**Enclosed circular-seam MIG welding machine**

**Who and why**
- Shops that weld round parts in batches (hubs, flanges, canister ends) by hand get uneven seams and tired welders.
- We build this machine to order, about 12 a year, each set up for one customer's part but able to take others later.

**Work**
- Seams of 80 to 350 mm diameter with the torch upright, and fillets of 50 to 220 mm with the torch at 45°.
- Part and tooling up to 50 kg; parts 20 to 100 mm tall, held down with at least 1,500 N.
- One full turn plus overlap, at 400 to 1,000 mm/min along the seam; top speed 8 turns a minute.
- Welding current up to 300 A.
- The part's seat stands at the same angle, within 0.5° either way, at every loading.
- The wire can be set by at least 10 mm either way in three directions.

**Place and supplies**
- At most 1,800 mm wide, 1,200 mm deep and 2,500 mm high; at most 750 kg without the welding set.
- Loading opening at least 500 mm wide.
- 415 V three-phase, 16 A IEC 60309 connector; no more than 400 W besides the welding set. Air at 6 bar.
- The customer's welding set stands beside the machine; its return cable has a 35-50 plug to EN 60974-12.
- Indoor shop with spatter, dust and fume.

**Safety**
- A person with eyes at 1,750 mm, half a metre from the machine, cannot see the bare arc.
- With the enclosure open: no arc, and nothing closes on a hand.
- Electrical equipment to IEC 60204-1.

**Cost**
- Build cost under €9,000, without the welding set.

## Design

**What turns, and which way up**

Either the torch goes round the part or the part goes round under the torch. A circling torch winds up its lead at every turn, and wire, gas and 300 A have to be unwound before the next part. A turning part needs only a sliding contact for the return current, so the part turns. I stand the axis upright. On a level axis, a 50 kg part with its centre 50 mm off would swing with 50 × 9.81 × 0.05 = 25 N m and drag the speed about. Upright, it also sits on its seat by its own weight.

Two loads size the work's support. The clamp and the part together press with 1,870 + 490 = 2,360 N. The worse one comes at loading, when 50 kg is set down on the edge of a 350 mm part: 490 × 0.175 = 86 N m. The 25 mm spigot inside the nest sees 86,000 / 1,530 = 56 MPa from that, which S235 carries.

**Turning slowly and carrying current**

A 350 mm seam at 400 mm/min needs 0.36 rpm, and a 50 mm one at 1,000 mm/min needs 6.4. A servo with a low-backlash reducer would do it, but the cost aim points to a 180 W induction motor with an encoder, a closed-loop inverter and an 80:1 worm. The worm alone would give 17.5 rpm, so a toothed belt of 19 to 48 teeth follows it; at 58 Hz the spindle makes 8 rpm. The belt also keeps the gearbox out of the welding circuit, and the worm holds the spindle without a brake.

The inverter's limit gives 1.23 × 80 × 48/19 × 0.52 × 0.95, about 120 N m. The belt's pull is set ahead of its own loss: 1.23 × 80 × 0.52 = 51.2 N m on the small pulley's 38.4 mm pitch radius is 1,330 N, all that the belt is good for. I rate continuous torque at half, 60 N m, for the worm's heat. An upright axis asks for little besides seal, bearing and brush friction.

The C45 spindle runs in two 30210 taper roller bearings, about 130 mm apart between centres. Welding current must not pass through them. The housing therefore stands on a laminate ring with laminate bushes round its screws, and three 135 A brushes on a bronze ring take the return: 405 A against 300. The clamp needs its own break, a laminate insulator in the ram plate.

For loading, an air-driven 12 mm pin enters a 13 mm hole in the faceplate's rim. Half a millimetre of play at 148 mm radius is 0.2° either way.

**Pressing down without shifting the part**

At 6 bar a 50 mm cylinder gives 1,180 N, which is too little; 63 mm gives 1,870. It stands on the spindle's axis and pushes through a quill to a pad on its own bearing, so the pad turns with the work. Two 25 mm rods, 80 mm behind the axis, only guide it. The 200 mm stroke takes the pad from 213 mm to 13 mm above the seat.

The reaction bends the column: 1,870 N × 330 mm = 617 N m. Two 80 × 80 × 6 posts see about 8 MPa. They lean back some 0.34 mm at the head's lower shelf, but the head tips as it leans, so the pad, 360 mm further down, moves only about 0.05 mm from this; the table's own flex is to be tested.

**Reaching many diameters with one torch**

A long screw axis would cover every radius, but it needs a motor or much cranking, for a setting that changes only with the part. I split the job. A guided air cylinder with 100 mm stroke brings the torch in against an M10 stop bolt. Below it, three equal screw slides give 15 mm either way in each direction. A 310 mm drop arm then swings out by up to 25°, which carries its foot from 50 to 184 mm from the axis; with 15 mm more from the cross slide, the upright wire reaches radii of 35 to about 195 mm. At 45° the wire lies 102 × sin 45° = 72 mm inside the tilt pivot, and radii of 20 to about 125 mm remain. An M10 screw clamps each pivot, and pins stop both.

**Frame, enclosure and door**

At 12 a year, casting patterns would not pay, so the frame is sawn S235 tube, MIG welded, with laser-cut plate and bent DC01 sheet. The table is 20 mm plate and weighs 148 kg; at 40 mm it would take the machine from 630 to about 780 kg, over the limit. Welding does not give alignment, so column and head are shimmed until the tip stands over the spindle, and only then are dowel holes reamed through both pieces. Most round pieces are turned from bar.

A hinged door would sweep half a metre of aisle. Mine slides on two 20 mm rails and parks over a fixed front panel. A strip on its trailing edge laps that panel, and the jamb's flange screens the 30 mm slot left for gloved fingers. A hand-pushed door also saves a drive and its safety gear.

The door switch and the emergency stop drop a safety relay, which opens the inverter's safe torque off and two contactors. Valves with closed centres halt each cylinder where it is. Ram down, torch in, lock pin in, arc and wire feed hang on a second pair of safe outputs that is live only with the door shut. The price is that the part stands unclamped until the door closes. Each nest must therefore be broad enough that a push on the rim can't tip the part. The drawn one, with its 70 mm seat, isn't for the largest: 490 × 35 / 140 = 123 N on the rim would tip 50 kg at 350 mm. A wider nest for such parts isn't in the model yet.

The lock pin is on that pair because its 25 mm gap at the faceplate has no guard; it goes in before the door is opened for loading. The spindle can still turn with the door open, and pin, ram and torch can withdraw, but only while two jog buttons are held. The two on the button box's front are 65 mm apart, within reach of one hand. A third therefore sits on the box's top, some 290 mm from the nearer one round the edge, and must be held with either.

**Leads, building and service**

The wire feeder hangs behind the guard. The 1.2 m torch lead arches over the column under a spring balancer, with a bow left as slack for the torch's travel. Mains, return and air enter on a fixed rear plate; the cover beside it comes off bare for the brushes, which slide outward once their caps and pigtails are undone. Cylinders, valves, gearmotor, bearings, belt, torch, feeder and switchgear are bought.

Building goes upward: base and table, spindle built on the bench and lowered in, drive, fixture, column and head, torch slide, guard and door, then controls and covers.

**Against the brief**

- Seams: met, 70 to 390 mm upright and 40 to 250 mm at 45°. At 80 mm the torch clamp passes the lowered tip by 6 mm.
- 50 kg: met for strength, but the largest parts can tip at loading until a wider nest is drawn; 56 MPa at the spigot, and 117 MPa in the post's drilled 20 mm shank even if its shoulder carried nothing, against a yield of 215 MPa for S235 bar this thick. Height: met; the pad closes to 13 mm, and 183 mm remain above the locating pin for loading.
- Holding force: met, 1,870 N at 6 bar before friction; friction to be tested.
- Turn and speed: met, endless, with the overlap counted by the encoder, at up to 8 rpm; steadiness at 0.36 rpm to be tested.
- Current: met by rating, torch 350 A, return socket 400 A and brushes 405 A; heating of the 50 mm² return cable to be tested.
- Loading angle: met, 0.2°. Wire setting: 15 mm either way, but missed on upright seams under 90 mm and fillets under 60 mm; at 80 and 50 mm only 5 mm is left inward. The drop arm's foot must start 45 mm from the axis, where clamp and tip would overlap by 16 + 18 − 30 = 4 mm with the cross slide fully in. The tip's bearing must therefore move up the quill, above the torch, with a slimmer stem below it, and the room there and at 45° be worked out.
- Size: met, 1,592 × 1,058 × 2,261 mm over button box, rail ends, feeder and balancer.
- Mass: 630 kg estimated; to be weighed.
- Opening: met, 582 mm, and 565 mm beside the door magnet.
- Power: about 300 W for the motor and 2.3 A × 24 V = 55 W for controls make 355 W of the 400. The losses of inverter and 24 V supply come on top, but are part of the cabinet's 45 W of heat, so the sum stays within 400; to be measured.
- Supplies: met, with the 16 A inlet, the keyed 35-50 socket and 6 bar air; the feeder also needs 42 V from the welding set, to be agreed with each customer.
- Arc: met; the sight line over the lowest panels passes above 1.9 m at half a metre. Reflected light is to be tested.
- Open enclosure: met by the circuit for arc, ram down, torch in and lock pin in, and by jog buttons that take both of the setter's hands for all that still moves; to be proved on each machine. A second person must keep clear of the opening during jogging, but nothing enforces that yet: guards at the closing gaps, or a hold-to-run device for the second person too, must be worked out before release.
- Spatter and dust: a skirt under the faceplate and two lip seals shield the spindle's bearings; to be tested.
- IEC 60204-1: the isolator stands at 950 mm, within its 600 to 1,900; the rest is to be tested.
- Cost: not costed, so the €9,000 isn't shown; bought parts and shop hours must be added up before release. The induction motor, the welded frame, the hand settings and the hand door serve it.

Weak spots remain. The guard has no roof, and its fan is only 6 W, so the shop must extract the fume. Catching it at the arc is missed: a hood for a ducted extractor has to be worked out, clear of the torch at every setting and with a draught that spares the shielding gas. The opening starts just 22 mm left of the axis, so a large part goes in on the right and is then moved across. Heavy ones must come in on a rigid lifting arm, since a hung hook would tip up into the pad as it lets go. Over a 100 mm part the arm has 183 − 100 = 83 mm under the raised pad, to be checked with its gripper. The belt has nothing in hand at peak torque, so the inverter's torque limit must be set lower. Seams more than about 70 mm above the seat need a shorter post. At 45° the wire comes no lower than about 10 mm above the seat on small fillets and about 43 mm at 220 mm, so lower fillets need a taller nest.

I haven't yet put the raised tip bearing, the wider nest, the protection for a second person or the fume hood into the model that follows. All four hold up its release.

design.py (build123d, millimetres) builds the pieces and their assembly, and ends with product, the parts list, where each made piece names the folder of its shop programs. Its other words: bodies: what moves as one, the first standing still; joins: how the copies of a body hold; joints: a tree, each at 0 in the pose drawn; stops: copies that meet at the end of a range; couples: gears, screws, belts and cables; cables: drawn only; order: each copy with the way it comes from, and how far; show: about six seconds of the product at work; carries: the load of its use; yearly: how many are made in a year; spec: the ratings, loads, sizes and flows of such a product; drives: what moves each axis; tools: tool points with their payload; unit: two parts of one bought reducer or screw; tolerances: datums, sizes and fits that matter, by piece. Part 1 of 5:

FILE: design.py
"""Enclosed vertical circular-seam MIG welding machine.

x runs to the right, y to the rear from the front of the frame, z up from the floor.
"""

import functools
import math
from collections import defaultdict, namedtuple

from build123d import *


UP, DOWN, RIGHT, LEFT, BACK, FRONT = (0, 0, 1), (0, 0, -1), (1, 0, 0), (-1, 0, 0), (0, 1, 0), (0, -1, 0)
Tube = namedtuple("Tube", "w h wall")
Round = namedtuple("Round", "start outside inside", defaults=[()])  # steps of (diameter, level at which it ends)
AirCylinder = namedtuple("AirCylinder", "bore stroke square length cap bolts spigot spigot_len stand_out rod thread pitch thread_len")

# ---- Standards
PITCH = {4: 0.7, 5: 0.8, 6: 1, 8: 1.25, 10: 1.5, 12: 1.75, 16: 2}
CLEARANCE = {4: 4.5, 5: 5.5, 6: 6.6, 8: 9, 10: 11, 12: 13.5, 16: 17.5, 4.2: 4.5}
CAP_HEAD = {4: 7, 5: 8.5, 6: 10, 8: 13, 10: 16, 12: 18, 16: 24}
BUTTON_HEAD = {4: 7.6, 5: 9.5, 6: 10.5, 10: 17.5}
CSK_HEAD, TAPPING_PILOT = 2.24, 3.3
SHEET, HEAVY_SHEET = 1.5, 3  # bent to an inside radius of one thickness
TUBE_CORNER = 1.5  # outside radius, in walls
CHAMFER, SLIP, PRESS, TIGHT = 0.5, 0.03, 0.03, 0.06  # PRESS where a shoulder and a nut or screw hold too, TIGHT where the fit alone works
DOWEL_D, END_WASHER_T, STUD_D = 8, 4, 5
PANEL_HOLE, GLAND_HOLE, GROMMET_HOLE = 22.5, 20.5, 32  # IEC 60947 buttons; M20 glands

# ---- Base
WIDTH, DEPTH = 1200, 800
HALF = WIDTH / 2
TABLE_Z, TABLE_T = 560, 20
FRAME_TOP, FRAME_LOW = TABLE_Z - TABLE_T, 60
LEG, RAIL = Tube(100, 100, 4), Tube(60, 60, 4)
FOOT_Z, FOOT_T = 27, 20
LEG_Z = FOOT_Z + FOOT_T
LEG_SPOTS = [(s * (HALF - LEG.w / 2), y) for y in (LEG.w / 2, DEPTH - LEG.w / 2) for s in (1, -1)]
RAIL_LEVELS = (FRAME_LOW + RAIL.h / 2, FRAME_TOP - RAIL.h / 2)
BAY_LOW, BAY_HIGH, BAY_LEFT = FRAME_LOW + RAIL.h, FRAME_TOP - RAIL.h, -HALF + LEG.w
UPRIGHT_X, BEARER_X = 100, 170
PAD_L, PAD_W, PAD_T, PAD_BOLT = 100, 60, 12, 70
EYE_SPOTS = [(s * 433, 680) for s in (1, -1)]
GROMMET_SPOTS, GROMMET_WAY = [(-500, 175), (500, 625)], 6
COVER_TOP, FRONT_COVER_X, FRONT_COVER_Z = TABLE_Z - 2, 92, 70
VENT_L, VENT_W, VENT_PITCH = 120, 6, 20
LEFT_RETURN = 35  # the left cover wraps the front leg

# ---- Service plate, the fixed half of the base's rear
SERVICE_Y, SERVICE_EDGE = DEPTH + HEAVY_SHEET, 20
INLET_SPOT, INLET_H, RETURN_SPOT, WELDER_SPOT = (-445, 280), 90, (-240, 275), (-230, 165)
MAINS_GLAND, FEEDER_GLAND, DUMP_GLAND, LOCK_AIR_GLAND = (-370, 420), (-315, 350), (-80, 230), (-35, 290)
RETURN_D, RETURN_KEY, WELDER_D = 30, 4, 24  # EN 60974-12 socket 35-50, keyed against the plug's twist; circular control socket
AIR_UNIT_X, AIR_OUTLET, AIR_DROP, DUMP_W, DUMP_H = -160, 50, 75, 90, 64
ISOLATOR_Z, ISOLATOR_W, ISOLATOR_H, ISOLATOR_D = 950, 100, 130, 75  # IEC 60204-1 wants its handle 600 to 1900 above the floor

# ---- Control cabinet
CAB_W, CAB_H, CAB_D = 569, 359, 160
CAB_X, CAB_Z = BAY_LEFT + CAB_W / 2, BAY_LOW + CAB_H / 2
CAB_DOOR_W, CAB_DOOR_H, CAB_DOOR_D, CAB_DOOR_X, CAB_DOOR_Z = 590, 410, 19, -210, 305
HINGE_X, HINGE_Y, HINGE_LEVELS = CAB_DOOR_X - CAB_DOOR_W / 2 - 6.1, -6.1, (170, 440)
HINGE_PIN = Round(0, [(12, 30), (7.7, 44)])
HINGE_SOCKET = Round(0, [(12, 30)], [(8, 18), (0, 30)])
HINGE_LIFT = 0.5  # a screw head over each socket keeps the door on its pins
LATCH_X, LATCH_LEVELS = 38, (152, 448)
KEEPER_W, KEEPER_H, CAM_T, CAM_DRAW, CAM_RAMP = 14, 30, 4, 2, 4
BACKPLATE_W, BACKPLATE_H, BACKPLATE_T, BACKPLATE_Y, BACKPLATE_Z = 530, 290, 2, 146, 320
STANDOFF_SPOTS = [(CAB_X + a * 250, BACKPLATE_Z + b * 135) for a in (-1, 1) for b in (-1, 1)]
DIN_X, DIN_L, GEAR_Z, DUCT_Z, TERMINAL_Z = -167, 400, 400, 305, 235  # EN 60715 rail
INVERTER_X, INVERTER_Z = -445, 335  # 80 of free air above and below it; the shut cabinet sheds its 45 W at a rise of 12 K
DUCT_PITCH, ENTRY_Z, TERMINALS_L = 8, 148, DIN_L - 4
ENTRIES = ["mains", "buttons", "feeder", "welder", "dump valve", "head", "encoder", "motor", "home", "table"]
ENTRY_X = {name: -350 + 40 * k for k, name in enumerate(ENTRIES)}  # a gland for each cable
SWITCHGEAR = [("Breaker", 54), ("Contactor", 45), ("Contactor", 45), ("Power supply", 32),
              ("Safety relay", 23), ("Controller", 110), *[("Interface relay", 16)] * 4]

# ---- Guard and sliding door
GUARD, HEAVY_GUARD, HEADER = Tube(40, 40, 4), Tube(40, 40, 5), Tube(40, 30, 4)  # walls as thick as the screws tapped into them
POST_X, POST_IN = HALF - GUARD.w / 2, HALF - GUARD.w
GUARD_TOP, FRONT_POST_TOP, HEADER_Z = 1670, 1745, 1715
GUARD_LEVELS = (TABLE_Z + GUARD.h / 2, GUARD_TOP - GUARD.h / 2)
PANEL_SCREW_LEVELS = (700, 1115, 1530)
TAB_W, TAB_L, TAB_T = 50, 90, 8
TAB_SPOTS = [(s * (POST_IN - TAB_W / 2), y) for s in (-1, 1) for y in (GUARD.w + TAB_L / 2, DEPTH - GUARD.w - TAB_L / 2)]
OPENING_X = -22  # the fixed front panel ends here
FAN_SPOT, FAN_HOLE, HOOTER_SPOT = (140, 1195), 120, (85, 1590)
DOOR_W, DOOR_H, DOOR_D, DOOR_X, DOOR_Y, DOOR_Z = 510, 1222, 25, -285, -49, 1139
DOOR_RAIL_D, DOOR_RAIL_L, DOOR_RAIL_Y, DOOR_RAIL_LEVELS = 20, 1230, -28, (570, 1718)
CARRIAGE_L, CARRIAGE_XS = 30, (DOOR_X - 235, DOOR_X + 235)  # SC20V blocks
BLOCK_L, LEFT_BLOCK_L, BLOCK_H, BLOCK_D = 52, 43, 50, 45
BUMPER_BORE, BUMPER_D, BUMPER_L = 19.5, 32, 10
LEFT_BLOCK_X = CARRIAGE_XS[0] - CARRIAGE_L / 2 - BUMPER_L
RAIL_SEATS = (LEFT_BLOCK_L, 25)  # how deep each rail sits in its left block; the upper one stands out further on the right
DOOR_TRAVEL = HALF - BLOCK_L - BUMPER_L - CARRIAGE_L / 2 - CARRIAGE_XS[1]
DOOR_SIDE_Z = (602, 1686)  # the side flanges stop short of the carriages
LAP_W, LAP_Y, DOOR_EDGE_D = 64, -6, 45  # the deep leading flange is the door's grip, and ends within 20 of the post
DOOR_SLOT = 30  # room for gloved fingers beside the shut door
JAMB_X, JAMB_W, JAMB_D = DOOR_X + DOOR_W / 2 + DOOR_TRAVEL + DOOR_SLOT, 25, 38
JAMB_SCREW_LEVELS = (638, 860, 1112, 1411)
DOOR_SWITCH_Y, DOOR_SWITCH_Z, DOOR_MAGNET_Z = -23, 1660, 1610
WINDOW_W, WINDOW_H, WINDOW_Z = 60, 82, 1246
GLASS_W, GLASS_H, GLASS_T, GASKET_T, WINDOW_T, WINDOW_RIM = 83, 108, 3, 2.5, 5, 16  # standard welding filter, its gasket squeezed by a fifth

# ---- Button box
BOX_W, BOX_H, BOX_D, BOX_Y, BOX_Z = 300, 260, 120, -20, 1288
SPACER_W, SPACER_L, SPACER_Z = 30, 150, 1250
STIFFENER_W, STIFFENER_H, STIFFENER_T = 92, 240, 6
LID_PLAY = 1  # for two coats of powder and the bends' scatter; the walls spring in under the screws
BOX_X = -HALF - SHEET - SPACER_W - BOX_W / 2
BUTTON_XS, BUTTON_ZS = [BOX_X + 65 * (k - 1.5) for k in range(4)], (1345, 1285, 1225)
BUTTON_ROWS = [["Emergency stop", "Fault lamp", "Selector", "Start button"], ["Selector"] * 3, ["Jog button", "Jog button", "Stop button"]]
BUTTON_SPOTS = [(name, x, z) for row, z in zip(BUTTON_ROWS, BUTTON_ZS) for name, x in zip(row, BUTTON_XS)]
POT_SPOTS, POT_HOLE = [(BUTTON_XS[3], z) for z in (BUTTON_ZS[1], 1208)], 10.5
JOG_SPOT = (-665, 40, BOX_Z + BOX_H / 2)  # the third jog button, on the box's top: 290 round the edge from the nearer of the front two, too far for one hand
CONDUIT_X, CONDUIT_Y, CONDUIT_Z = -808, 62, 1075

# ---- A1, the spindle
AXIS_Y = 380
HOUSING_LOW, HOUSING_TOP, FLANGE_Z, HOUSING_PCD = 400, 578, TABLE_Z + 6, 155
BEARING_T, UPPER_SEAT, LOWER_SEAT = 21.75, 545, 436.75  # 30210 taper rollers, 50 x 90
HOUSING = Round(HOUSING_LOW, [(120, FLANGE_Z), (180, HOUSING_TOP)], [(90 - PRESS, LOWER_SEAT), (80, UPPER_SEAT), (90 - PRESS, HOUSING_TOP)])
INSULATING_RING = Round(545, [(130, TABLE_Z), (184, FLANGE_Z)], [(120.2, FLANGE_Z)])
BUSH_TOP = HOUSING_TOP + 3
INSULATING_BUSH = Round(FLANGE_Z + 1, [(13.8, HOUSING_TOP), (28, BUSH_TOP)], [(10.4, BUSH_TOP)])
TABLE_BORE, BUSH_HOLE = 130.5, 14
FACEPLATE_Z, FACEPLATE_TOP, FACEPLATE_D, REGISTER_D = 595, 615, 300, 50
PULLEY_Z, RING_Z, RING_TOP, SHAFT_D, RING_D = 268, 334, 374, 40, 80
# The upper cone is pressed on; it passes freely over the lower journal, where the other cone slides to set the preload
SPINDLE = Round(PULLEY_Z - 16, [(35, PULLEY_Z - 5), (32.5, PULLEY_Z - 2), (SHAFT_D - SLIP, RING_TOP), (45, 399), (42.5, 402),
                                (49.98, UPPER_SEAT), (50.02, UPPER_SEAT + BEARING_T),
                                (62, 582), (100, FACEPLATE_Z), (REGISTER_D - SLIP, 605)], [(25, 605)])
SPINDLE_THREADS = {35: 1.5, 45: 1.5}  # KMK7 and KM9 lock nuts
SEAL_SLEEVE = Round(397, [(62, LOWER_SEAT - BEARING_T)], [(50.06, LOWER_SEAT - BEARING_T)])
CONTACT_RING = Round(RING_Z, [(RING_D, RING_TOP)], [(SHAFT_D, RING_TOP)])
RING_SCREW_Z, RING_SCREW_L, RING_SCREW_WAYS = RING_Z + 8, 16, (LEFT, BACK)
FACEPLATE = Round(FACEPLATE_Z, [(FACEPLATE_D, FACEPLATE_TOP)], [(REGISTER_D, FACEPLATE_TOP)])
SKIRT_D, SKIRT_WALL, SKIRT_H = 220, 12, 30
KEY_W, KEY_H, KEY_L, KEYWAY_DEPTH, BELT_Z = 12, 8, 63, 5, (PULLEY_Z + RING_Z) / 2  # DIN 6885
KEY_Z = PULLEY_Z + KEY_L / 2
DISC_D, DISC_T, SENSOR_R, NOTCH_W, FACEPLATE_PCD = 150, 3, 58, 24, 80
BELT_PITCH, BELT_W, BELT_T, BIG_TEETH, SMALL_TEETH, CENTRES, WORM_RATIO = 12.7, 50.8, 2, 48, 19, 157, 80  # 300H200 belt
MOTOR_PLATE_Z, MOTOR_PLATE_T, PULLEY_WEB = PULLEY_Z - 29, 10, 18
PILLAR_D, PILLAR_XS, PILLAR_YS = 25, (70, 300), (105, 70)
PILLAR_SPOTS = [(x, AXIS_Y + s * y) for x, y in zip(PILLAR_XS, PILLAR_YS) for s in (-1, 1)]
WORM_X, WORM_Z, GEARBOX_SPIGOT = 50, -46, 70  # size 50 worm gearbox
ENCODER_PLUG = (WORM_X - 85, 275, WORM_Z)
BRUSH_PLATE_Z, BRUSH_PLATE_T, BRUSH_PLATE_D, BRUSH_PLATE_BORE, INSULATOR_PCD = 370, 5, 220, 86, 105
BRUSH_ANGLES, BRUSH_W, BRUSH_H, BRUSH_BACK, BRUSH_PLAY, PIGTAIL_R = (90, 210, 330), 25, 20, 72, 0.2, 65
INSULATOR_ANGLE, LUG_ANGLE, LUG_R, PIGTAIL_SLOT, BRUSH_WEAR = 30, 150, 95, 8, 8
HOLDER_R, HOLDER_L, HOLDER_W, HOLDER_H, BRUSH_CAP_T = 44, 50, 45, 25, 8
HOLDER_BOLT, PIGTAIL_LUG_T, EARTH_LUG_T = (26, 17.5), 2, 1.5
SPRING_D, SPRING_WIRE, SPRING_COILS, SPRING_FITTED, SPRING_FREE = 12, 1, 12, 26, 56

# ---- Fixture
STOOL_FOOT_L, STOOL_FOOT_W, STOOL_PLATE, STOOL_T, STOOL_BORE = 200, 140, 20, 18, 20
STOOL_W, STOOL_D, STOOL_H = 114, 100, 124
STOOL_Z = FACEPLATE_TOP + STOOL_T
STEM_Z = STOOL_Z + STOOL_H + STOOL_T
RIB_W, RIB_H, RIB_T = 35, 80, 10
CENTRING_PLUG = Round(607, [(REGISTER_D - SLIP, FACEPLATE_TOP), (STOOL_BORE + PRESS, STOOL_Z - 2)])
STEM = Round(STEM_Z - STOOL_T + 1, [(STOOL_BORE + PRESS, STEM_Z), (55, 1010), (25 - SLIP, 1056), (14, 1087)])
NEST = Round(1010, [(100, 1034), (70, 1057)], [(25, 1057)])
NEST_SCREW_Z, THUMB_KNOB, THUMB_L = 1046, 16, 30

# ---- Index lock and datum plate
LOCK_Z = (FACEPLATE_Z + FACEPLATE_TOP) / 2
LOCK_CYLINDER = AirCylinder(32, 25, 47, 94, 28, 32.5, 30, 18, 26, 12, 10, 1.25, 22)  # ISO 15552
LOCK_BASE_X, LOCK_BASE_Y, LOCK_T = (160, 475), (280, 450), 12
LOCK_FACE_X, LOCK_W, LOCK_TOP = 352, 70, 650
LOCK_GUIDE_X, LOCK_GUIDE_L, LOCK_GUIDE_H = 175, 100, 55
LOCK_PIN = Round(FACEPLATE_D / 2 + 3, [(12, 180), (20, LOCK_FACE_X - LOCK_CYLINDER.stand_out - 7)])
LOCK_HOLE, LOCK_LEAD_IN = 13, 17
LOCK_COVER_X, LOCK_COVER_L, LOCK_COVER_W = 338, 122, 84
DATUM_L, DATUM_W, DATUM_T, DATUM_Y = 516, 134, 20, 197
GAUGE_X, GAUGE_Y, GAUGE_FOOT_T = 198, 190, 8
GAUGE_POST = Round(TABLE_Z + DATUM_T + GAUGE_FOOT_T, [(20, 655), (12, 683)])

# ---- Column and head
COLUMN, GALLOWS = Tube(80, 80, 6), 25
COLUMN_X, COLUMN_Y, COLUMN_PITCH, COLUMN_TOP = -60, 710, 330, 1865
COLUMN_XS = (COLUMN_X - COLUMN_PITCH / 2, COLUMN_X + COLUMN_PITCH / 2)
COLUMN_FACE = COLUMN_Y - COLUMN.h / 2
COLUMN_FOOT_L, COLUMN_FOOT_W, COLUMN_FOOT_T = 540, 120, 12
COLUMN_Z = TABLE_Z + COLUMN_FOOT_T
CROSSBAR_LEVELS = (935, COLUMN_TOP - COLUMN.h / 2)
GUSSET_W, GUSSET_H, GUSSET_T, GUSSET_Y = 60, 170, 10, 692
GALLOWS_X, GALLOWS_TOP, GALLOWS_REACH, BALANCER_X = 50, 2215, 200, -130
HEAD_LOW, HEAD_X, HEAD_PAD_W, HEAD_PAD_T, HEAD_T = 1432, (COLUMN_XS[0] - 18, COLUMN_XS[1] + 18), 60, 20, 15
HEAD_FACE = COLUMN_FACE - HEAD_PAD_T - HEAD_T
SHELF_W, SHELF_T, TOP_SHELF_Y, LOW_SHELF_Y, WEB_Y, WEB_X = 220, 20, 310, 428, 505, 30
SHELF_Z = COLUMN_TOP - SHELF_T
HOSE_SPOT, HOSE_HOLE = (58, 590), 16
DISTRIBUTOR_X, DISTRIBUTOR_Z, REGULATOR_Y, REGULATOR_Z = COLUMN_XS[1] + 13, 1405, 700, 1264
FEEDER_X, HOSE_GLAND_SPOTS = -95, [(COLUMN_XS[1] + COLUMN.w / 2 + 49, REGULATOR_Z), (-373, 1560)]
FEEDER_PLUG = (-60, 65, -258)
LEAD_SLING = (-160, 730, 1915)  # where the balancer holds the torch lead

# ---- A2, the hold-down
RAM_CYLINDER = AirCylinder(63, 200, 78, 121, 37, 56.5, 45, 25, 37, 20, 16, 1.5, 32)  # ISO 15552
CYLINDER_Z, REED_LEVELS, RISER_SPIGOT = 1910, (2000, 2182), 55
SWITCH_PORT = (-9, 0, 79)  # on top of the pressure switch
RISER = Round(COLUMN_TOP - 5, [(RISER_SPIGOT, COLUMN_TOP), (108, CYLINDER_Z)], [(45.1, CYLINDER_Z)])
ROD_X, ROD_Y, ROD_D = 72, 460, 25
GUIDE_ROD = Round(HEAD_LOW + 1, [(20 - SLIP, HEAD_LOW + SHELF_T), (ROD_D, COLUMN_TOP)])
RAM_Z, RAM_T, RAM_W, RAM_D, RAM_NOSE_W, RAM_NOSE_L, SLEEVE_SEAT = 1780, 20, 220, 76, 44, 42, 42
RAM_TOP, SLEEVE_TOP, COUPLING_H = RAM_Z + RAM_T, RAM_Z + RAM_T + 13, 63
# each sleeve floats in the ram plate until it has found its rod; then its nut clamps it
GUIDE_SLEEVE = Round(1670, [(50, RAM_Z), (SLEEVE_SEAT - 1, RAM_TOP - 2), (37.8, RAM_TOP + 1), (40, SLEEVE_TOP)], [(32, SLEEVE_TOP)])
SLEEVE_THREADS = {40: 1.5}  # KMK8 lock nut
GUIDE_BUSH_BORE = ROD_D + 0.06  # sized last: pressing closes the bushes, so a mandrel is pushed through both of a sleeve afterwards
TIP_Z, TIP_PAD_D, TIP_CUP_Z = 1270, 25, 1335  # lowered, the pad ends 13 over the nest
TIP_BEARING_Z = TIP_CUP_Z + 24
TIP_BEARING_TOP = TIP_BEARING_Z + 14  # 3200 bearing, 10 x 30 x 14
# The hollow stainless pad passes over the fixture's pin, and keeps the work's heat from the bearing
TIP_PAD = Round(TIP_Z, [(TIP_PAD_D, TIP_CUP_Z), (6.2, TIP_CUP_Z + 3), (8, TIP_CUP_Z + 15)], [(17, TIP_CUP_Z - 15), (0, TIP_CUP_Z + 15)])
TIP_PAD_THREADS = {8: 1.25}
TIP_CUP = Round(TIP_CUP_Z, [(36, TIP_BEARING_TOP + 5)], [(0, TIP_CUP_Z + 16), (24, TIP_BEARING_Z), (29.98, TIP_BEARING_TOP),
                                                         (31.4, TIP_BEARING_TOP + 1.3), (29.98, TIP_BEARING_TOP + 5)])
# The insulator, far from the arc, keeps welding current out of the tip's bearing and the earthed head
QUILL_INSULATOR = Round(RAM_Z - 18, [(38, RAM_Z), (24, RAM_Z + 4), (27, RAM_TOP - 1)])
INSULATOR_THREADS = {27: 2}
QUILL = Round(TIP_BEARING_Z + 0.5, [(10.01, TIP_BEARING_TOP), (15, TIP_BEARING_TOP + 17), (25, QUILL_INSULATOR.start), (13, QUILL_INSULATOR.start + 4), (16, RAM_TOP - 4)])
QUILL_THREADS = {16: 2}

# ---- A3, the torch slide, and its trim, but for the covers, the beam and the torch
BEAM_X, BEAM_LOW, BEAM_T = (-420, 60), 1745, 15
HOOD_X, HOOD_Y, HOOD_TOP, HOOD_H, HOOD_TAB_X, HOOD_TAB_H = (-427, 110), (150, TOP_SHELF_Y), 1905, 117, (-183, -61), 80
BEAM_FACE, BEAM_MID = TOP_SHELF_Y - BEAM_T, TOP_SHELF_Y - BEAM_T / 2
SLIDE_X, SLIDE_Y, SLIDE_Z, SLIDE_STROKE = -155, BEAM_FACE - 24, 1843, 100
HANGER_X, HANGER_T, HANGER_Y, HANGER_Z = -33, 15, (233, 293), (1660, 1897)
STOP_X, STOP_T, STOP_D, STOP_H, STOP_BOLT_L = -8, 20, 40, 70, 100
TRIM_L, TRIM_W, TRIM_H, TRIM_FLOOR, TRIM_WALL, TRIM_WALL_H = 100, 60, 32, 6, 10, 30
TRIM_AXIS, TRIM_PINS, TRIM_BOLTS, TRIM_TRAVEL, TRIM_CARRIAGE_T, TRIM_LOCK_SIDE = 20, 22, 22, 15, 22, 40
TRIM_CARRIAGE_L = TRIM_L - 2 * TRIM_WALL - 2 * TRIM_TRAVEL
TRIM_KNOB = 22
ARM, ARM_Y, ARM_TOP, SWIVEL_Z, ARM_END, ARM_STEP = 40, 257, 1690, 1500, 25, 20
ARM_X, ARM_SEAT, ARM_STEP_L = HANGER_X - TRIM_H - ARM / 2, ARM_Y + ARM / 2 - ARM_STEP, ARM_END + TRIM_W / 2 + 2
# The drop arm swings out on the swivel to set the seam's radius; the torch tilts at the arm's foot, 102 above the wire, and slides in its sleeve.
# Upright, the wire reaches radii of 35 to 195; at 45 degrees, fillets of 20 to 125, and the slide keeps its whole stroke.
SWIVEL_Y, SWIVEL_D, SWIVEL_T, ARM_SWING = ARM_SEAT + 2 * TRIM_H, 16, 10, 25
DROP_Y, DROP_T, DROP_W, DROP_X, DROP_HEAD, DROP_TAIL = SWIVEL_Y + SWIVEL_T, 15, 25, -40, 32, 36
SWIVEL = Round(SWIVEL_Y, [(74, DROP_Y), (SWIVEL_D - SLIP, DROP_Y + DROP_T - 1)])
TORCH_X, TORCH_D, TORCH_TIP, TORCH_TOP, NECK_D, NECK_TOP, STICK_OUT = -50, 28, 1100, 1480, 22, 1260, 12
KNUCKLE_Z, TORCH_TILT = 1190, 70
CLAMP_W, CLAMP_Y, CLAMP_H, SLIT, PINCH_Y = 32, (DROP_Y + DROP_T - AXIS_Y, 30), 40, 2, 21
TORCH_SLEEVE = Round(KNUCKLE_Z - CLAMP_H / 2 - 3, [(25, KNUCKLE_Z + CLAMP_H / 2 + 3)], [(NECK_D + SLIP, KNUCKLE_Z + CLAMP_H / 2 + 3)])
STOP_PIN_D, STOP_PIN_L, STOP_PIN_R = 5, 20, 30
STOP_PIN_ANGLE = math.degrees(math.asin((DROP_HEAD + STOP_PIN_D) / 2 / STOP_PIN_R))
TILT_PIN_DROP = (DROP_W + STOP_PIN_D) / 2
APRON_X, APRON_Y, APRON_Z = -69, 190, (1560, 1756)
SHROUD_X, SHROUD_Z, SHROUD_D = (-70, 183), (1438, 1610), 60
STAY_FRONT_X, STAY_REAR_X, STAY_L = (60, 175), (88, 136), 340


# ======== Where each copy stands

def place(point, way=UP, x_dir=None):
    """A piece's origin at point, its z along way."""
    return Plane(tuple(point), x_dir=x_dir or (BACK if abs(way[0]) == 1 else UP if way[0] else RIGHT), z_dir=way).location


def on_axis(z, way=UP):
    return place((0, AXIS_Y, z), way)


def on_service_plate(x, z):
    """On its outer face, with y upward."""
    return place((x, SERVICE_Y, z), BACK, LEFT)


def bolt_circle(pcd, count, z, start=0, x=0):
    angles = [math.radians(start + 360 * k / count) for k in range(count)]
    return [(x + pcd / 2 * math.cos(a), AXIS_Y + pcd / 2 * math.sin(a), z) for a in angles]


def grid(at, across, along, z=0):
    """The corners of a rectangle about a place."""
    return [tuple((at * Pos(a * across / 2, b * along / 2, z)).position) for a in (-1, 1) for b in (-1, 1)]


def way_of(at, way=UP):
    return tuple(round(v, 6) + 0 for v in (at * Pos(way)).position - at.position)


SIDES = ((-1, LEFT), (1, RIGHT))
GLANDS = {
    **{f"{name} entry": place((x, CAB_D, ENTRY_Z), BACK) for name, x in ENTRY_X.items()},
    "box": place((CONDUIT_X, CONDUIT_Y, BOX_Z - BOX_H / 2), DOWN),
    "conduit": place((-HALF - SHEET, CONDUIT_Y, CONDUIT_Z), LEFT),
    **{name: place((x, DEPTH + SHEET, z), BACK) for name, (x, z) in zip(("ram air", "slide air"), HOSE_GLAND_SPOTS)},
}
SERVICE_GLANDS = {"mains": MAINS_GLAND, "feeder": FEEDER_GLAND, "dump valve": DUMP_GLAND, "lock air": LOCK_AIR_GLAND}
GLANDS |= {name: on_service_plate(*spot) for name, spot in SERVICE_GLANDS.items()}
AT = {
    # base
    "Front leg": [place((*LEG_SPOTS[0], LEG_Z))],
    "Hinge leg": [place((*LEG_SPOTS[1], LEG_Z))],
    "Leg": [place((*spot, LEG_Z)) for spot in LEG_SPOTS[2:]],
    "Foot plate": [place((*spot, FOOT_Z)) for spot in LEG_SPOTS],
    "Levelling foot": [place((*spot, 0)) for spot in LEG_SPOTS],
    "Foot nut": [place((*spot, FOOT_Z), DOWN) for spot in LEG_SPOTS],
    "Front rail": [place((BAY_LEFT, RAIL.w / 2, z), RIGHT) for z in RAIL_LEVELS],
    "Rear rail": [place((BAY_LEFT, DEPTH - RAIL.w / 2, z), RIGHT) for z in RAIL_LEVELS],
    "Side rail": [place((s * (HALF - RAIL.w / 2), LEG.w, z), BACK, way) for s, way in SIDES for z in RAIL_LEVELS],
    "Cross rail": [place((x, RAIL.w, z), BACK) for xs, z in zip((PILLAR_XS, (-BEARER_X, BEARER_X)), RAIL_LEVELS) for x in xs],
    "Upright": [place((UPRIGHT_X, RAIL.w / 2, BAY_LOW))],
    "Table pad": [place((s * (HALF - RAIL.w), DEPTH / 2 + k * 150, FRAME_TOP - PAD_T), UP, (-s, 0, 0)) for s in (-1, 1) for k in (-1, 1)]
    + [place((s * 370, DEPTH / 2 + k * (DEPTH / 2 - RAIL.w), FRAME_TOP - PAD_T), UP, (s * k, 0, 0)) * Pos(-PAD_BOLT, -s * PAD_W / 2) for s in (-1, 1) for k in (-1, 1)],
    "Floor pan": [place((0, DEPTH / 2, FRAME_LOW - SHEET))],
    "Motor pillar": [place((*spot, BAY_LOW)) for spot in PILLAR_SPOTS],
    "Table": [place((0, DEPTH / 2, FRAME_TOP))],
    "Eye bolt": [place((*spot, TABLE_Z)) for spot in EYE_SPOTS],
    "Grommet": [place((*spot, TABLE_Z)) for spot in GROMMET_SPOTS] + [place((COLUMN_XS[1], COLUMN_Y, FRAME_TOP), DOWN)],
    "Front cover": [place((FRONT_COVER_X, 0, FRONT_COVER_Z), FRONT)],
    "Side cover": [place((HALF, DEPTH / 2, FRAME_LOW), RIGHT)],
    "Left cover": [place((-HALF, DEPTH / 2, FRAME_LOW), LEFT, FRONT)],
    "Rear cover": [place((0, DEPTH + SHEET, FRAME_LOW), FRONT)],
    "Service plate": [place((0, SERVICE_Y, FRAME_LOW), FRONT)],
    "Mains inlet": [on_service_plate(*INLET_SPOT)],
    "Return socket": [on_service_plate(*RETURN_SPOT)],
    "Welder socket": [on_service_plate(*WELDER_SPOT)],
    "Air unit": [on_service_plate(AIR_UNIT_X, RAIL_LEVELS[1])],
    "Dump valve": [on_service_plate(AIR_UNIT_X + AIR_OUTLET + DUMP_W / 2, RAIL_LEVELS[1] - AIR_DROP)],
    "Isolator": [place((-POST_X, DEPTH + SHEET, ISOLATOR_Z), BACK, LEFT)],
    # cabinet
    "Cabinet": [place((CAB_X, CAB_D, CAB_Z), FRONT)],
    "Latch keeper": [place((CAB_X + CAB_W / 2 - SHEET - KEEPER_W / 2, HEAVY_SHEET, z - 10), FRONT) for z in LATCH_LEVELS],
    "Cabinet door": [place((CAB_DOOR_X, SHEET - CAB_DOOR_D, CAB_DOOR_Z), FRONT)],
    "Hinge pin": [place((HINGE_X, HINGE_Y, z - HINGE_PIN.outside[0][1])) for z in HINGE_LEVELS],
    "Hinge socket": [place((HINGE_X, HINGE_Y, z)) for z in HINGE_LEVELS],
    "Latch housing": [place((LATCH_X, -CAB_DOOR_D, z), FRONT) for z in LATCH_LEVELS],
    "Latch cam": [place((LATCH_X, HEAVY_SHEET, z), BACK) for z in LATCH_LEVELS],
    "Standoff": [place((x, CAB_D, z), FRONT) for x, z in STANDOFF_SPOTS],
    "Backplate": [place((CAB_X, BACKPLATE_Y + BACKPLATE_T, BACKPLATE_Z), FRONT)],
    "DIN rail": [place((DIN_X, BACKPLATE_Y, z), FRONT) for z in (GEAR_Z, TERMINAL_Z)],
    "Wiring duct": [place((DIN_X, BACKPLATE_Y, DUCT_Z), FRONT)],
    "Inverter": [place((INVERTER_X, BACKPLATE_Y, INVERTER_Z), FRONT)],
    "Terminal strip": [place((DIN_X, BACKPLATE_Y, TERMINAL_Z), FRONT)],
    "Earth lug": [place((INVERTER_X - 20, BACKPLATE_Y, TERMINAL_Z), FRONT), place((PILLAR_XS[0] + 14, AXIS_Y + 45, MOTOR_PLATE_Z), DOWN, BACK)],
    "Earth stud": [place((INVERTER_X, CAB_D, ENTRY_Z), FRONT, LEFT), place((BAY_LEFT + 20, -CAB_DOOR_D, 220), BACK, UP),
                   place((MAINS_GLAND[0] - 70, SERVICE_Y, MAINS_GLAND[1]), FRONT)],
    # guard
    "Left front post": [place((-POST_X, GUARD.w / 2, TABLE_Z))],
    "Right front post": [place((POST_X, GUARD.w / 2, TABLE_Z))],
    "Rear post": [place((s * POST_X, DEPTH - GUARD.w / 2, TABLE_Z), UP, way) for s, way in ((-1, BACK), (1, RIGHT))],
    "Guard side rail": [place((s * POST_X, GUARD.w, z), BACK, way) for s, way in SIDES for z in GUARD_LEVELS],
    "Guard rear rail": [place((-POST_IN, DEPTH - GUARD.w / 2, GUARD_LEVELS[1]), RIGHT)],
    "Sill": [place((-POST_IN, GUARD.w / 2, GUARD_LEVELS[0]), RIGHT)],
    "Header": [place((-POST_IN, GUARD.w / 2, HEADER_Z), RIGHT)],
    "Guard tab": [place((*spot, TABLE_Z)) for spot in TAB_SPOTS],
    "Left panel": [place((-HALF - SHEET, 0, TABLE_Z), RIGHT)],
    "Right panel": [place((HALF, 0, TABLE_Z), RIGHT)],
    "Rear panel": [place((0, DEPTH + SHEET, TABLE_Z), FRONT)],
    "Front panel": [place((0, 0, TABLE_Z), FRONT)],
    "Sill strip": [place((OPENING_X + 1, 0, GUARD_LEVELS[0]), FRONT)],
    "Fume fan": [place((HALF + SHEET, *FAN_SPOT), RIGHT)],
    "Hooter": [place((HALF + SHEET, *HOOTER_SPOT), RIGHT)],
    "Wire feeder": [place((FEEDER_X, DEPTH + SHEET, GUARD_LEVELS[1]))],
    "Door jamb": [place((JAMB_X, 0, DOOR_SIDE_Z[0]), FRONT)],
    "Door switch": [place((JAMB_X, DOOR_SWITCH_Y, DOOR_SWITCH_Z), LEFT)],
    "Door magnet": [place((JAMB_X, DOOR_SWITCH_Y, DOOR_MAGNET_Z), LEFT)],
    "Cable clip": [place((HALF, 266, z), LEFT) for z in (780, 1100, 1420)],
    "Rail block": [place((HALF - BLOCK_L, DOOR_RAIL_Y, z), RIGHT) for z in DOOR_RAIL_LEVELS],
    "Painted rail block": [place((LEFT_BLOCK_X, DOOR_RAIL_Y, z), LEFT) for z in DOOR_RAIL_LEVELS],
    "Door bumper": [place((x, DOOR_RAIL_Y, z), way) for x, way in ((LEFT_BLOCK_X, RIGHT), (HALF - BLOCK_L, LEFT)) for z in DOOR_RAIL_LEVELS],
    "Door rail": [place((LEFT_BLOCK_X - seat, DOOR_RAIL_Y, z), RIGHT) for z, seat in zip(DOOR_RAIL_LEVELS, RAIL_SEATS)],
    # door
    "Door": [place((DOOR_X, DOOR_Y, DOOR_Z), FRONT)],
    "Door lap strip": [place((DOOR_X - DOOR_W / 2, LAP_Y, DOOR_SIDE_Z[0]), FRONT)],
    "Door carriage": [place((x, DOOR_RAIL_Y, z)) for x in CARRIAGE_XS for z in DOOR_RAIL_LEVELS],
    "Window frame": [place((DOOR_X, DOOR_Y, WINDOW_Z), BACK)],
    "Window gasket": [place((DOOR_X, DOOR_Y + GLASS_T, WINDOW_Z), BACK)],
    "Window retainer": [place((DOOR_X, DOOR_Y + WINDOW_T, WINDOW_Z), BACK)],
    # button box
    "Box spacer": [place((-HALF - SHEET - SPACER_W / 2, GUARD.w / 2, SPACER_Z))],
    "Button box": [place((BOX_X, BOX_Y + SHEET, BOX_Z), FRONT)],
    "Box stiffener": [place((BOX_X + BOX_W / 2 - SHEET, BOX_Y + 5, BOX_Z), LEFT)],
    "Box lid": [place((BOX_X, BOX_Y + BOX_D, BOX_Z), FRONT)],
    "Red legend plate": [place((x, BOX_Y, z), FRONT) for _, x, z in BUTTON_SPOTS[:2]],
    "Blue legend plate": [place((x, BOX_Y, z), FRONT) for _, x, z in BUTTON_SPOTS[2:]] + [place(JOG_SPOT)],
    "Button nut": [place((x, BOX_Y + SHEET, z), BACK) for _, x, z in BUTTON_SPOTS] + [place((*JOG_SPOT[:2], JOG_SPOT[2] - SHEET), DOWN)],
    "Potentiometer": [place((x, BOX_Y, z), FRONT) for x, z in POT_SPOTS],
    "Potentiometer nut": [place((x, BOX_Y + SHEET, z), BACK) for x, z in POT_SPOTS],
    "Gland": list(GLANDS.values()),
    # spindle
    "Insulating ring": [on_axis(INSULATING_RING.start)],
    "Insulating bush": [place(p) for p in bolt_circle(HOUSING_PCD, 6, INSULATING_BUSH.start)],
    "Housing washer": [place(p) for p in bolt_circle(HOUSING_PCD, 6, BUSH_TOP)],
    "Spindle housing": [on_axis(HOUSING_LOW)],
    "Bearing cup": [on_axis(UPPER_SEAT), on_axis(LOWER_SEAT, DOWN)],
    "Lip seal": [on_axis(HOUSING_TOP, DOWN), on_axis(HOUSING_LOW)],
    "Spindle": [on_axis(SPINDLE.start)],
    "Seal sleeve": [on_axis(SEAL_SLEEVE.start)],
    "Preload nut": [on_axis(SEAL_SLEEVE.start - 10 * k, DOWN) for k in range(2)],
    "Contact ring": [on_axis(RING_Z)],
    "Spindle key": [place((SHAFT_D / 2 - KEYWAY_DEPTH, AXIS_Y, KEY_Z), RIGHT, UP)],
    "Spindle pulley": [on_axis(PULLEY_Z)],
    "Home disc": [on_axis(PULLEY_Z - DISC_T)],
    "Pulley nut": [on_axis(PULLEY_Z - DISC_T, DOWN)],
    "Belt": [on_axis(BELT_Z - BELT_W / 2)],
    "Motor plate": [place((CENTRES, AXIS_Y, MOTOR_PLATE_Z))],
    "Motor key": [place((CENTRES + 8.5, AXIS_Y, BELT_Z), RIGHT, UP)],
    "Motor pulley": [place((CENTRES, AXIS_Y, PULLEY_Z))],
    "End washer": [place((CENTRES, AXIS_Y, RING_Z))] + [place((s * ROD_X, ROD_Y, HEAD_LOW), DOWN) for s in (-1, 1)] + [on_axis(STOOL_Z + STOOL_H, DOWN)],
    "Plate washer": [place((*spot, MOTOR_PLATE_Z + MOTOR_PLATE_T)) for spot in PILLAR_SPOTS],
    "Home sensor": [place((SENSOR_R, AXIS_Y, PULLEY_Z - DISC_T - 2))],
    "Sensor nut": [place((SENSOR_R, AXIS_Y, MOTOR_PLATE_Z + MOTOR_PLATE_T)), place((SENSOR_R, AXIS_Y, MOTOR_PLATE_Z), DOWN)],
    "Stand-off insulator": [place(p) for p in bolt_circle(INSULATOR_PCD, 3, HOUSING_LOW, INSULATOR_ANGLE)],
    "Brush plate": [on_axis(BRUSH_PLATE_Z)],
    "Brush holder": [on_axis(BRUSH_PLATE_Z) * Rot(0, 0, a) * Pos(HOLDER_R, 0, 0) for a in BRUSH_ANGLES],
    "Brush": [on_axis(BRUSH_PLATE_Z - (BRUSH_H + BRUSH_PLAY) / 2) * Rot(0, 0, a) for a in BRUSH_ANGLES],
    "Cable lug": [on_axis(BRUSH_PLATE_Z) * Rot(0, 0, LUG_ANGLE - 90) * Pos(0, LUG_R, 0)],
    "Faceplate": [on_axis(FACEPLATE_Z)],
    "Spatter skirt": [on_axis(FACEPLATE_Z - SKIRT_H)],
    # fixture
    "Centring plug": [on_axis(CENTRING_PLUG.start)],
    "Stool foot": [on_axis(FACEPLATE_TOP)],
    "Stool cheek": [place((s * (STOOL_W / 2 - STOOL_PLATE), AXIS_Y, STOOL_Z + STOOL_H / 2), way) for s, way in SIDES],
    "Stool rib": [place((s * STOOL_W / 2, AXIS_Y + s * RIB_T / 2, STOOL_Z), (0, -s, 0), way) for s, way in SIDES],
    "Stool top": [on_axis(STOOL_Z + STOOL_H)],
    "Fixture stem": [on_axis(STEM.start)],
    "Fixture nest": [on_axis(NEST.start)],
    "Thumb screw": [place((STEM.outside[2][0] / 2, AXIS_Y, NEST_SCREW_Z), RIGHT)],
    # index lock and datum plate
    "Lock base": [on_axis(TABLE_Z)],
    "Lock bracket": [place((LOCK_FACE_X - LOCK_T, AXIS_Y, LOCK_Z), RIGHT)],
    "Lock guide": [place((LOCK_GUIDE_X, AXIS_Y, LOCK_Z), RIGHT)],
    "Lock pin": [place((LOCK_PIN.start, AXIS_Y, LOCK_Z), RIGHT)],
    "Lock rod nut": [place((LOCK_PIN.outside[-1][1], AXIS_Y, LOCK_Z), RIGHT)],
    "Lock cylinder": [place((LOCK_FACE_X, AXIS_Y, LOCK_Z), RIGHT, DOWN)],
    "Lock cover": [place((LOCK_COVER_X, AXIS_Y, LOCK_TOP - SHEET))],
    "Datum plate": [place((0, DATUM_Y, TABLE_Z))],
    "Gauge foot": [place((GAUGE_X, GAUGE_Y, TABLE_Z + DATUM_T))],
    "Gauge post": [place((GAUGE_X, GAUGE_Y, GAUGE_POST.start))],
    # column and head
    "Column foot": [place((COLUMN_X, COLUMN_FACE - 8, TABLE_Z))],
    "Left column post": [place((COLUMN_XS[0], COLUMN_Y, COLUMN_Z))],
    "Right column post": [place((COLUMN_XS[1], COLUMN_Y, COLUMN_Z))],
    "Column crossbar": [place((COLUMN_XS[0] + COLUMN.w / 2, COLUMN_Y, z), RIGHT) for z in CROSSBAR_LEVELS],
    "Column gusset": [place((x + s * COLUMN.w / 2, GUSSET_Y + s * GUSSET_T / 2, COLUMN_Z), (0, -s, 0), way) for x in COLUMN_XS for s, way in SIDES],
    "Column cap": [place((x, COLUMN_Y, COLUMN_TOP)) for x in COLUMN_XS],
    "Head pad": [place((x, COLUMN_FACE, HEAD_LOW), FRONT) for x in COLUMN_XS],
    "Gallows pole": [place((GALLOWS_X, COLUMN_Y, COLUMN_TOP))],
    "Gallows arm": [place((GALLOWS_X - GALLOWS / 2, COLUMN_Y, GALLOWS_TOP - GALLOWS / 2), LEFT)],
    "Spring balancer": [place((BALANCER_X, COLUMN_Y - GALLOWS / 2, GALLOWS_TOP - GALLOWS / 2), FRONT)],
    "Head plate": [place((0, HEAD_FACE + HEAD_T, HEAD_LOW), FRONT)],
    "Top shelf": [on_axis(SHELF_Z)],
    "Low shelf": [on_axis(HEAD_LOW)],
    "Head web": [place((s * WEB_X - HEAD_T / 2, WEB_Y, HEAD_LOW + SHELF_T), RIGHT) for s in (-1, 1)],
    "Hose grommet": [place((*HOSE_SPOT, z + SHELF_T)) for z in (HEAD_LOW, SHELF_Z)],
    "Distributor": [place((DISTRIBUTOR_X, COLUMN_FACE, DISTRIBUTOR_Z), FRONT), place((508, 570, TABLE_Z))],
    "Regulator": [place((COLUMN_XS[1] + COLUMN.w / 2, REGULATOR_Y, REGULATOR_Z))],
    "Valve": [place((94, 580, COLUMN_TOP), UP, BACK), place((-365, BEAM_FACE, 1760), FRONT), place((375, 610, TABLE_Z))],
    "Pressure switch": [place((-18, BEAM_MID, HOOD_TOP))],
    # hold-down
    "Cylinder riser": [on_axis(RISER.start)],
    "Ram cylinder": [on_axis(CYLINDER_Z)],
    "Reed switch": [on_axis(z) for z in REED_LEVELS],
    "Rod coupling": [on_axis(RAM_TOP)],
    "Ram rod nut": [on_axis(RAM_TOP + COUPLING_H)],
    "Guide rod": [place((s * ROD_X, ROD_Y, GUIDE_ROD.start)) for s in (-1, 1)],
    "Ram plate": [on_axis(RAM_Z)],
    "Guide sleeve": [place((s * ROD_X, ROD_Y, GUIDE_SLEEVE.start)) for s in (-1, 1)],
    "Guide bush": [place((s * ROD_X, ROD_Y, z), way) for z, way in ((GUIDE_SLEEVE.start, UP), (SLEEVE_TOP, DOWN)) for s in (-1, 1)],
    "Sleeve nut": [place((s * ROD_X, ROD_Y, RAM_TOP)) for s in (-1, 1)],
    "Quill insulator": [on_axis(QUILL_INSULATOR.start)],
    "Quill": [on_axis(QUILL.start)],
    "Tip inner ring": [on_axis(TIP_BEARING_Z)],
    "Tip washer": [on_axis(TIP_BEARING_Z, DOWN)],
    "Tip circlip": [on_axis(TIP_BEARING_TOP)],
    "Tip cup": [on_axis(TIP_CUP.start)],
    "Tip pad": [on_axis(TIP_Z)],
    # torch slide
    "Slide beam": [place((0, TOP_SHELF_Y, BEAM_LOW), FRONT)],
    "Slide cylinder": [place((SLIDE_X, SLIDE_Y, SLIDE_Z), RIGHT)],
    "Hanger": [place((HANGER_X, HANGER_Y[0], HANGER_Z[0]), RIGHT)],
    "Stop block": [place((STOP_X, SLIDE_Y, SLIDE_Z), RIGHT)],
    "Stop bolt": [place((HANGER_X + HANGER_T + STOP_BOLT_L, SLIDE_Y, SLIDE_Z), RIGHT)],
    "Stop nut": [place((STOP_X + STOP_T, SLIDE_Y, SLIDE_Z), RIGHT)],
    "Trim frame": [place((HANGER_X, ARM_Y, ARM_TOP), LEFT, BACK), place((ARM_X, ARM_SEAT, SWIVEL_Z), BACK, RIGHT),
                   place((ARM_X, SWIVEL_Y - TRIM_H, SWIVEL_Z), BACK, DOWN)],
    "Trim arm": [place((ARM_X, ARM_Y, SWIVEL_Z - ARM_END))],
    "Swivel": [place((ARM_X, SWIVEL_Y, SWIVEL_Z), BACK)],
    "Swivel stop pin": [place((ARM_X, SWIVEL_Y, SWIVEL_Z), BACK) * Rot(0, 0, a) * Pos(-STOP_PIN_R, 0) for a in (-STOP_PIN_ANGLE, STOP_PIN_ANGLE + ARM_SWING)],
    "Swivel washer": [place((ARM_X, DROP_Y + DROP_T, SWIVEL_Z), BACK), place((TORCH_X, DROP_Y, KNUCKLE_Z), FRONT)],
    "Drop arm": [place((ARM_X, DROP_Y + DROP_T, SWIVEL_Z), FRONT)],
    "Torch clamp": [place((TORCH_X, AXIS_Y, KNUCKLE_Z))],
    "Tilt stop pin": [place((TORCH_X - TILT_PIN_DROP * math.tan(math.radians(TORCH_TILT / 2)), DROP_Y + DROP_T + STOP_PIN_L / 2, KNUCKLE_Z - TILT_PIN_DROP), FRONT)],
    "Torch sleeve": [place((TORCH_X, AXIS_Y, TORCH_SLEEVE.start))],
    "Torch": [place((TORCH_X, AXIS_Y, TORCH_TIP))],
    "Hood": [place((0, HOOD_Y[0], HOOD_TOP - SHEET))],
    "Apron": [place((BEAM_X[1], APRON_Y, APRON_Z[0]), RIGHT)],
    "Torch shroud": [place((0, APRON_Y, SHROUD_Z[0]), FRONT)],
    "Shroud stay": [place((0, APRON_Y, HEAD_LOW + SHELF_T))],
}
for twin, first in {"Latch insert": "Latch housing", "Window glass": "Window frame", "Bearing cone": "Bearing cup", "Gearmotor": "Motor plate",
                    "Motor rotor": "Motor plate", "Gearbox output": "Motor plate", "Lock piston": "Lock cylinder", "Ram piston": "Ram cylinder",
                    "Slide piston": "Slide cylinder", "Tip outer ring": "Tip inner ring",
                    "Trim carriage": "Trim frame", "Regulator knob": "Regulator", "Switch plug": "Pressure switch"}.items():
    AT[twin] = AT[first]
for name, x, z in BUTTON_SPOTS:
    AT.setdefault(name, []).append(place((x, BOX_Y - 1, z), FRONT))
AT["Jog button"].append(place(JOG_SPOT) * Pos(0, 0, 1))
for k, (name, width) in enumerate(SWITCHGEAR):
    AT.setdefault(name, []).append(place((DIN_X - DIN_L / 2 + 5 + sum(w + 2 for _, w in SWITCHGEAR[:k]) + width / 2, BACKPLATE_Y, GEAR_Z), FRONT))
BEHIND_SHEET = Pos(0, 0, -SHEET) * Rot(180, 0, 0)
BEHIND_PLATE = Pos(0, 0, -HEAVY_SHEET) * Rot(180, 0, 0)
AT["Gland nut"] = [at * (BEHIND_PLATE if name in SERVICE_GLANDS else BEHIND_SHEET) for name, at in GLANDS.items()] + [AT["Hooter"][0] * BEHIND_SHEET]
AT["Latch nut"] = [at * BEHIND_SHEET for at in AT["Latch housing"]]
AT["Return socket nut"] = [AT["Return socket"][0] * BEHIND_PLATE]
AT["Welder socket nut"] = [AT["Welder socket"][0] * BEHIND_PLATE]
AT["Switch fitting"] = [AT["Pressure switch"][0] * Pos(SWITCH_PORT)]
AT["Brush cap"] = [at * Pos(HOLDER_L, 0, 0) for at in AT["Brush holder"]]
AT["Brush spring"] = [at * place((HOLDER_R + HOLDER_L, 0, 0), LEFT) for at in AT["Brush"]]
AT["Spring pin"] = [at * place((HOLDER_R + HOLDER_L + BRUSH_CAP_T, 0, 0), LEFT) for at in AT["Brush"]]
AT["Trim pin"] = [at * place((-TRIM_L / 2, s * TRIM_PINS, TRIM_AXIS), RIGHT) for at in AT["Trim frame"] for s in (-1, 1)]
AT["Trim screw"] = [at * place((TRIM_L / 2 + 0.05, 0, TRIM_AXIS), RIGHT) for at in AT["Trim frame"]]
AT["Trim nut"] = [at * place((-TRIM_L / 2 - 0.05, 0, TRIM_AXIS), LEFT) for at in AT["Trim frame"]]
AT["Earth lug"] += [at * Pos(0, 0, t) for at, t in zip(AT["Earth stud"], (SHEET, SHEET, HEAVY_SHEET))]
AT["Earth nut"] = [AT["Earth lug"][0] * place((0, 0, -BACKPLATE_T), DOWN)] + [at * Pos(0, 0, EARTH_LUG_T) for at in AT["Earth lug"][2:]]
AT["Pigtail lug"] = [at * place((HOLDER_BOLT[0], -HOLDER_BOLT[1], BRUSH_PLATE_T), UP, FRONT) for at in AT["Brush holder"]]
AT["Lug nut"] = [at * Pos(0, 0, BRUSH_PLATE_T) for at in AT["Cable lug"]]

# ======== Screws and dowels: each set gives the holes of the pieces that it joins
# The quill, and the screws in spindle, drive, ram, torch slide and door, are set in medium thread-locker.

Fastening = namedtuple("Fastening", "standard d length through into")
FASTENINGS = {}
CAP, BUTTON, SUNK, GRUB, TAPPING, DOWEL = "ISO4762", "ISO7380", "ISO10642", "ISO4026", "TAPPING", "ISO2338"


def fasten(name, standard, d, length, through, into, *rows):
    """rows: (the way the heads face, the points that they bear on)."""
    FASTENINGS[name] = Fastening(standard, d, length, through, into)
    AT[name] = [place(point, way) for way, points in rows for point in points]


fasten("Table screw", CAP, 12, 35, ["Table"], ["Table pad"], (UP, [(at * Pos(PAD_BOLT, 0, PAD_T + TABLE_T)).position for at in AT["Table pad"]]))
fasten("Front cover screw", BUTTON, 4, 8, ["Front cover"], ["Front rail", "Upright", "Front leg"],
       (FRONT, [(x, -SHEET, z) for x in (107, 320) for z in RAIL_LEVELS] + [(107, -SHEET, 330), (582, -SHEET, 120), (582, -SHEET, 520)]))

fasten("Side cover screw", BUTTON, 4, 8, ["Side cover", "Left cover"], ["Side rail"],
       *[(way, [(s * (HALF + SHEET), DEPTH / 2 + k * 260, z) for k in (-1, 1) for z in RAIL_LEVELS]) for s, way in SIDES])
fasten("Rear cover screw", BUTTON, 4, 8, ["Rear cover"], ["Rear rail"], (BACK, [(x, DEPTH + SHEET, z) for x in (50, 460) for z in RAIL_LEVELS]))
fasten("Service plate screw", BUTTON, 4, 10, ["Service plate"], ["Rear rail"], (BACK, [(x, SERVICE_Y, z) for x in (-460, -345, -230, -10) for z in RAIL_LEVELS]))
fasten("Air unit screw", CAP, 4, 12, ["Air unit", "Service plate"], ["Rear rail"], (BACK, [(AIR_UNIT_X + s * 25, SERVICE_Y + 3, RAIL_LEVELS[1]) for s in (-1, 1)]))
fasten("Dump valve screw", CAP, 4, 8, ["Dump valve"], ["Service plate"], (BACK, grid(AT["Dump valve"][0], DUMP_W - 12, DUMP_H + 14, 3)))
fasten("Inlet screw", CAP, 4, 8, ["Mains inlet"], ["Service plate"], (BACK, grid(AT["Mains inlet"][0], 60, INLET_H + 14, 3)))
fasten("Isolator screw", CAP, 4, 12, ["Isolator", "Rear panel"], ["Rear post"], (BACK, [(AT["Isolator"][0] * Pos(0, s * (ISOLATOR_H / 2 + 8), 4)).position for s in (-1, 1)]))
fasten("Hinge stop screw", CAP, 5, 8, [], ["Hinge leg"],
       (FRONT, [(HINGE_X - 2, 0, z + HINGE_SOCKET.outside[0][1] + HINGE_LIFT + CAP_HEAD[5] / 2) for z in HINGE_LEVELS]))
fasten("Backplate screw", BUTTON, 5, 10, ["Backplate"], [], (FRONT, [(x, BACKPLATE_Y, z) for x, z in STANDOFF_SPOTS]))
fasten("Switchgear screw", TAPPING, 4.2, 9.5, ["DIN rail", "Wiring duct", "Inverter"], ["Backplate"],
       (FRONT, [(DIN_X + s * 170, BACKPLATE_Y - 1, z) for s in (-1, 1) for z in (GEAR_Z, TERMINAL_Z)] + [(DIN_X + s * 170, BACKPLATE_Y - 2, DUCT_Z) for s in (-1, 1)]
        + [(AT["Inverter"][0] * Pos(s * 22, s * 56, 3)).position for s in (-1, 1)]))
fasten("Earth screw", CAP, 5, 10, ["Earth lug", "Backplate"], ["Motor plate"], *[(way_of(at), [(at * Pos(0, 0, EARTH_LUG_T)).position]) for at in AT["Earth lug"][:2]])
fasten("Cam screw", BUTTON, 6, 8, [], ["Latch insert"], (BACK, [(LATCH_X, HEAVY_SHEET + CAM_T, z) for z in LATCH_LEVELS]))
fasten("Guard screw", CAP, 8, 25, ["Guard tab"], ["Table"], (UP, [(x, y + s * 25, TABLE_Z + TAB_T) for x, y in TAB_SPOTS for s in (-1, 1)]))
fasten("Side panel screw", BUTTON, 4, 8, ["Left panel", "Right panel"], ["Left front post", "Right front post", "Rear post", "Guard side rail"],
       *[(way, [(s * (HALF + SHEET), y, z) for y in (GUARD.w / 2, DEPTH - GUARD.w / 2) for z in PANEL_SCREW_LEVELS]
          + [(s * (HALF + SHEET), DEPTH / 2, z) for z in GUARD_LEVELS]) for s, way in SIDES])
fasten("Rear panel screw", BUTTON, 4, 8, ["Rear panel"], ["Rear post", "Guard rear rail"],
       (BACK, [(s * POST_X, DEPTH + SHEET, z) for s in (-1, 1) for z in PANEL_SCREW_LEVELS] + [(s * 250, DEPTH + SHEET, GUARD_LEVELS[1]) for s in (-1, 1)]))
fasten("Front panel screw", BUTTON, 4, 8, ["Front panel", "Sill strip"], ["Left front post", "Sill", "Header"],
       (FRONT, [(-POST_X, -SHEET, z) for z in PANEL_SCREW_LEVELS] + [(x, -SHEET, z) for x in (-470, -70) for z in (GUARD_LEVELS[0], HEADER_Z)]
        + [(x, -SHEET, GUARD_LEVELS[0]) for x in (50, 125, 322)]))
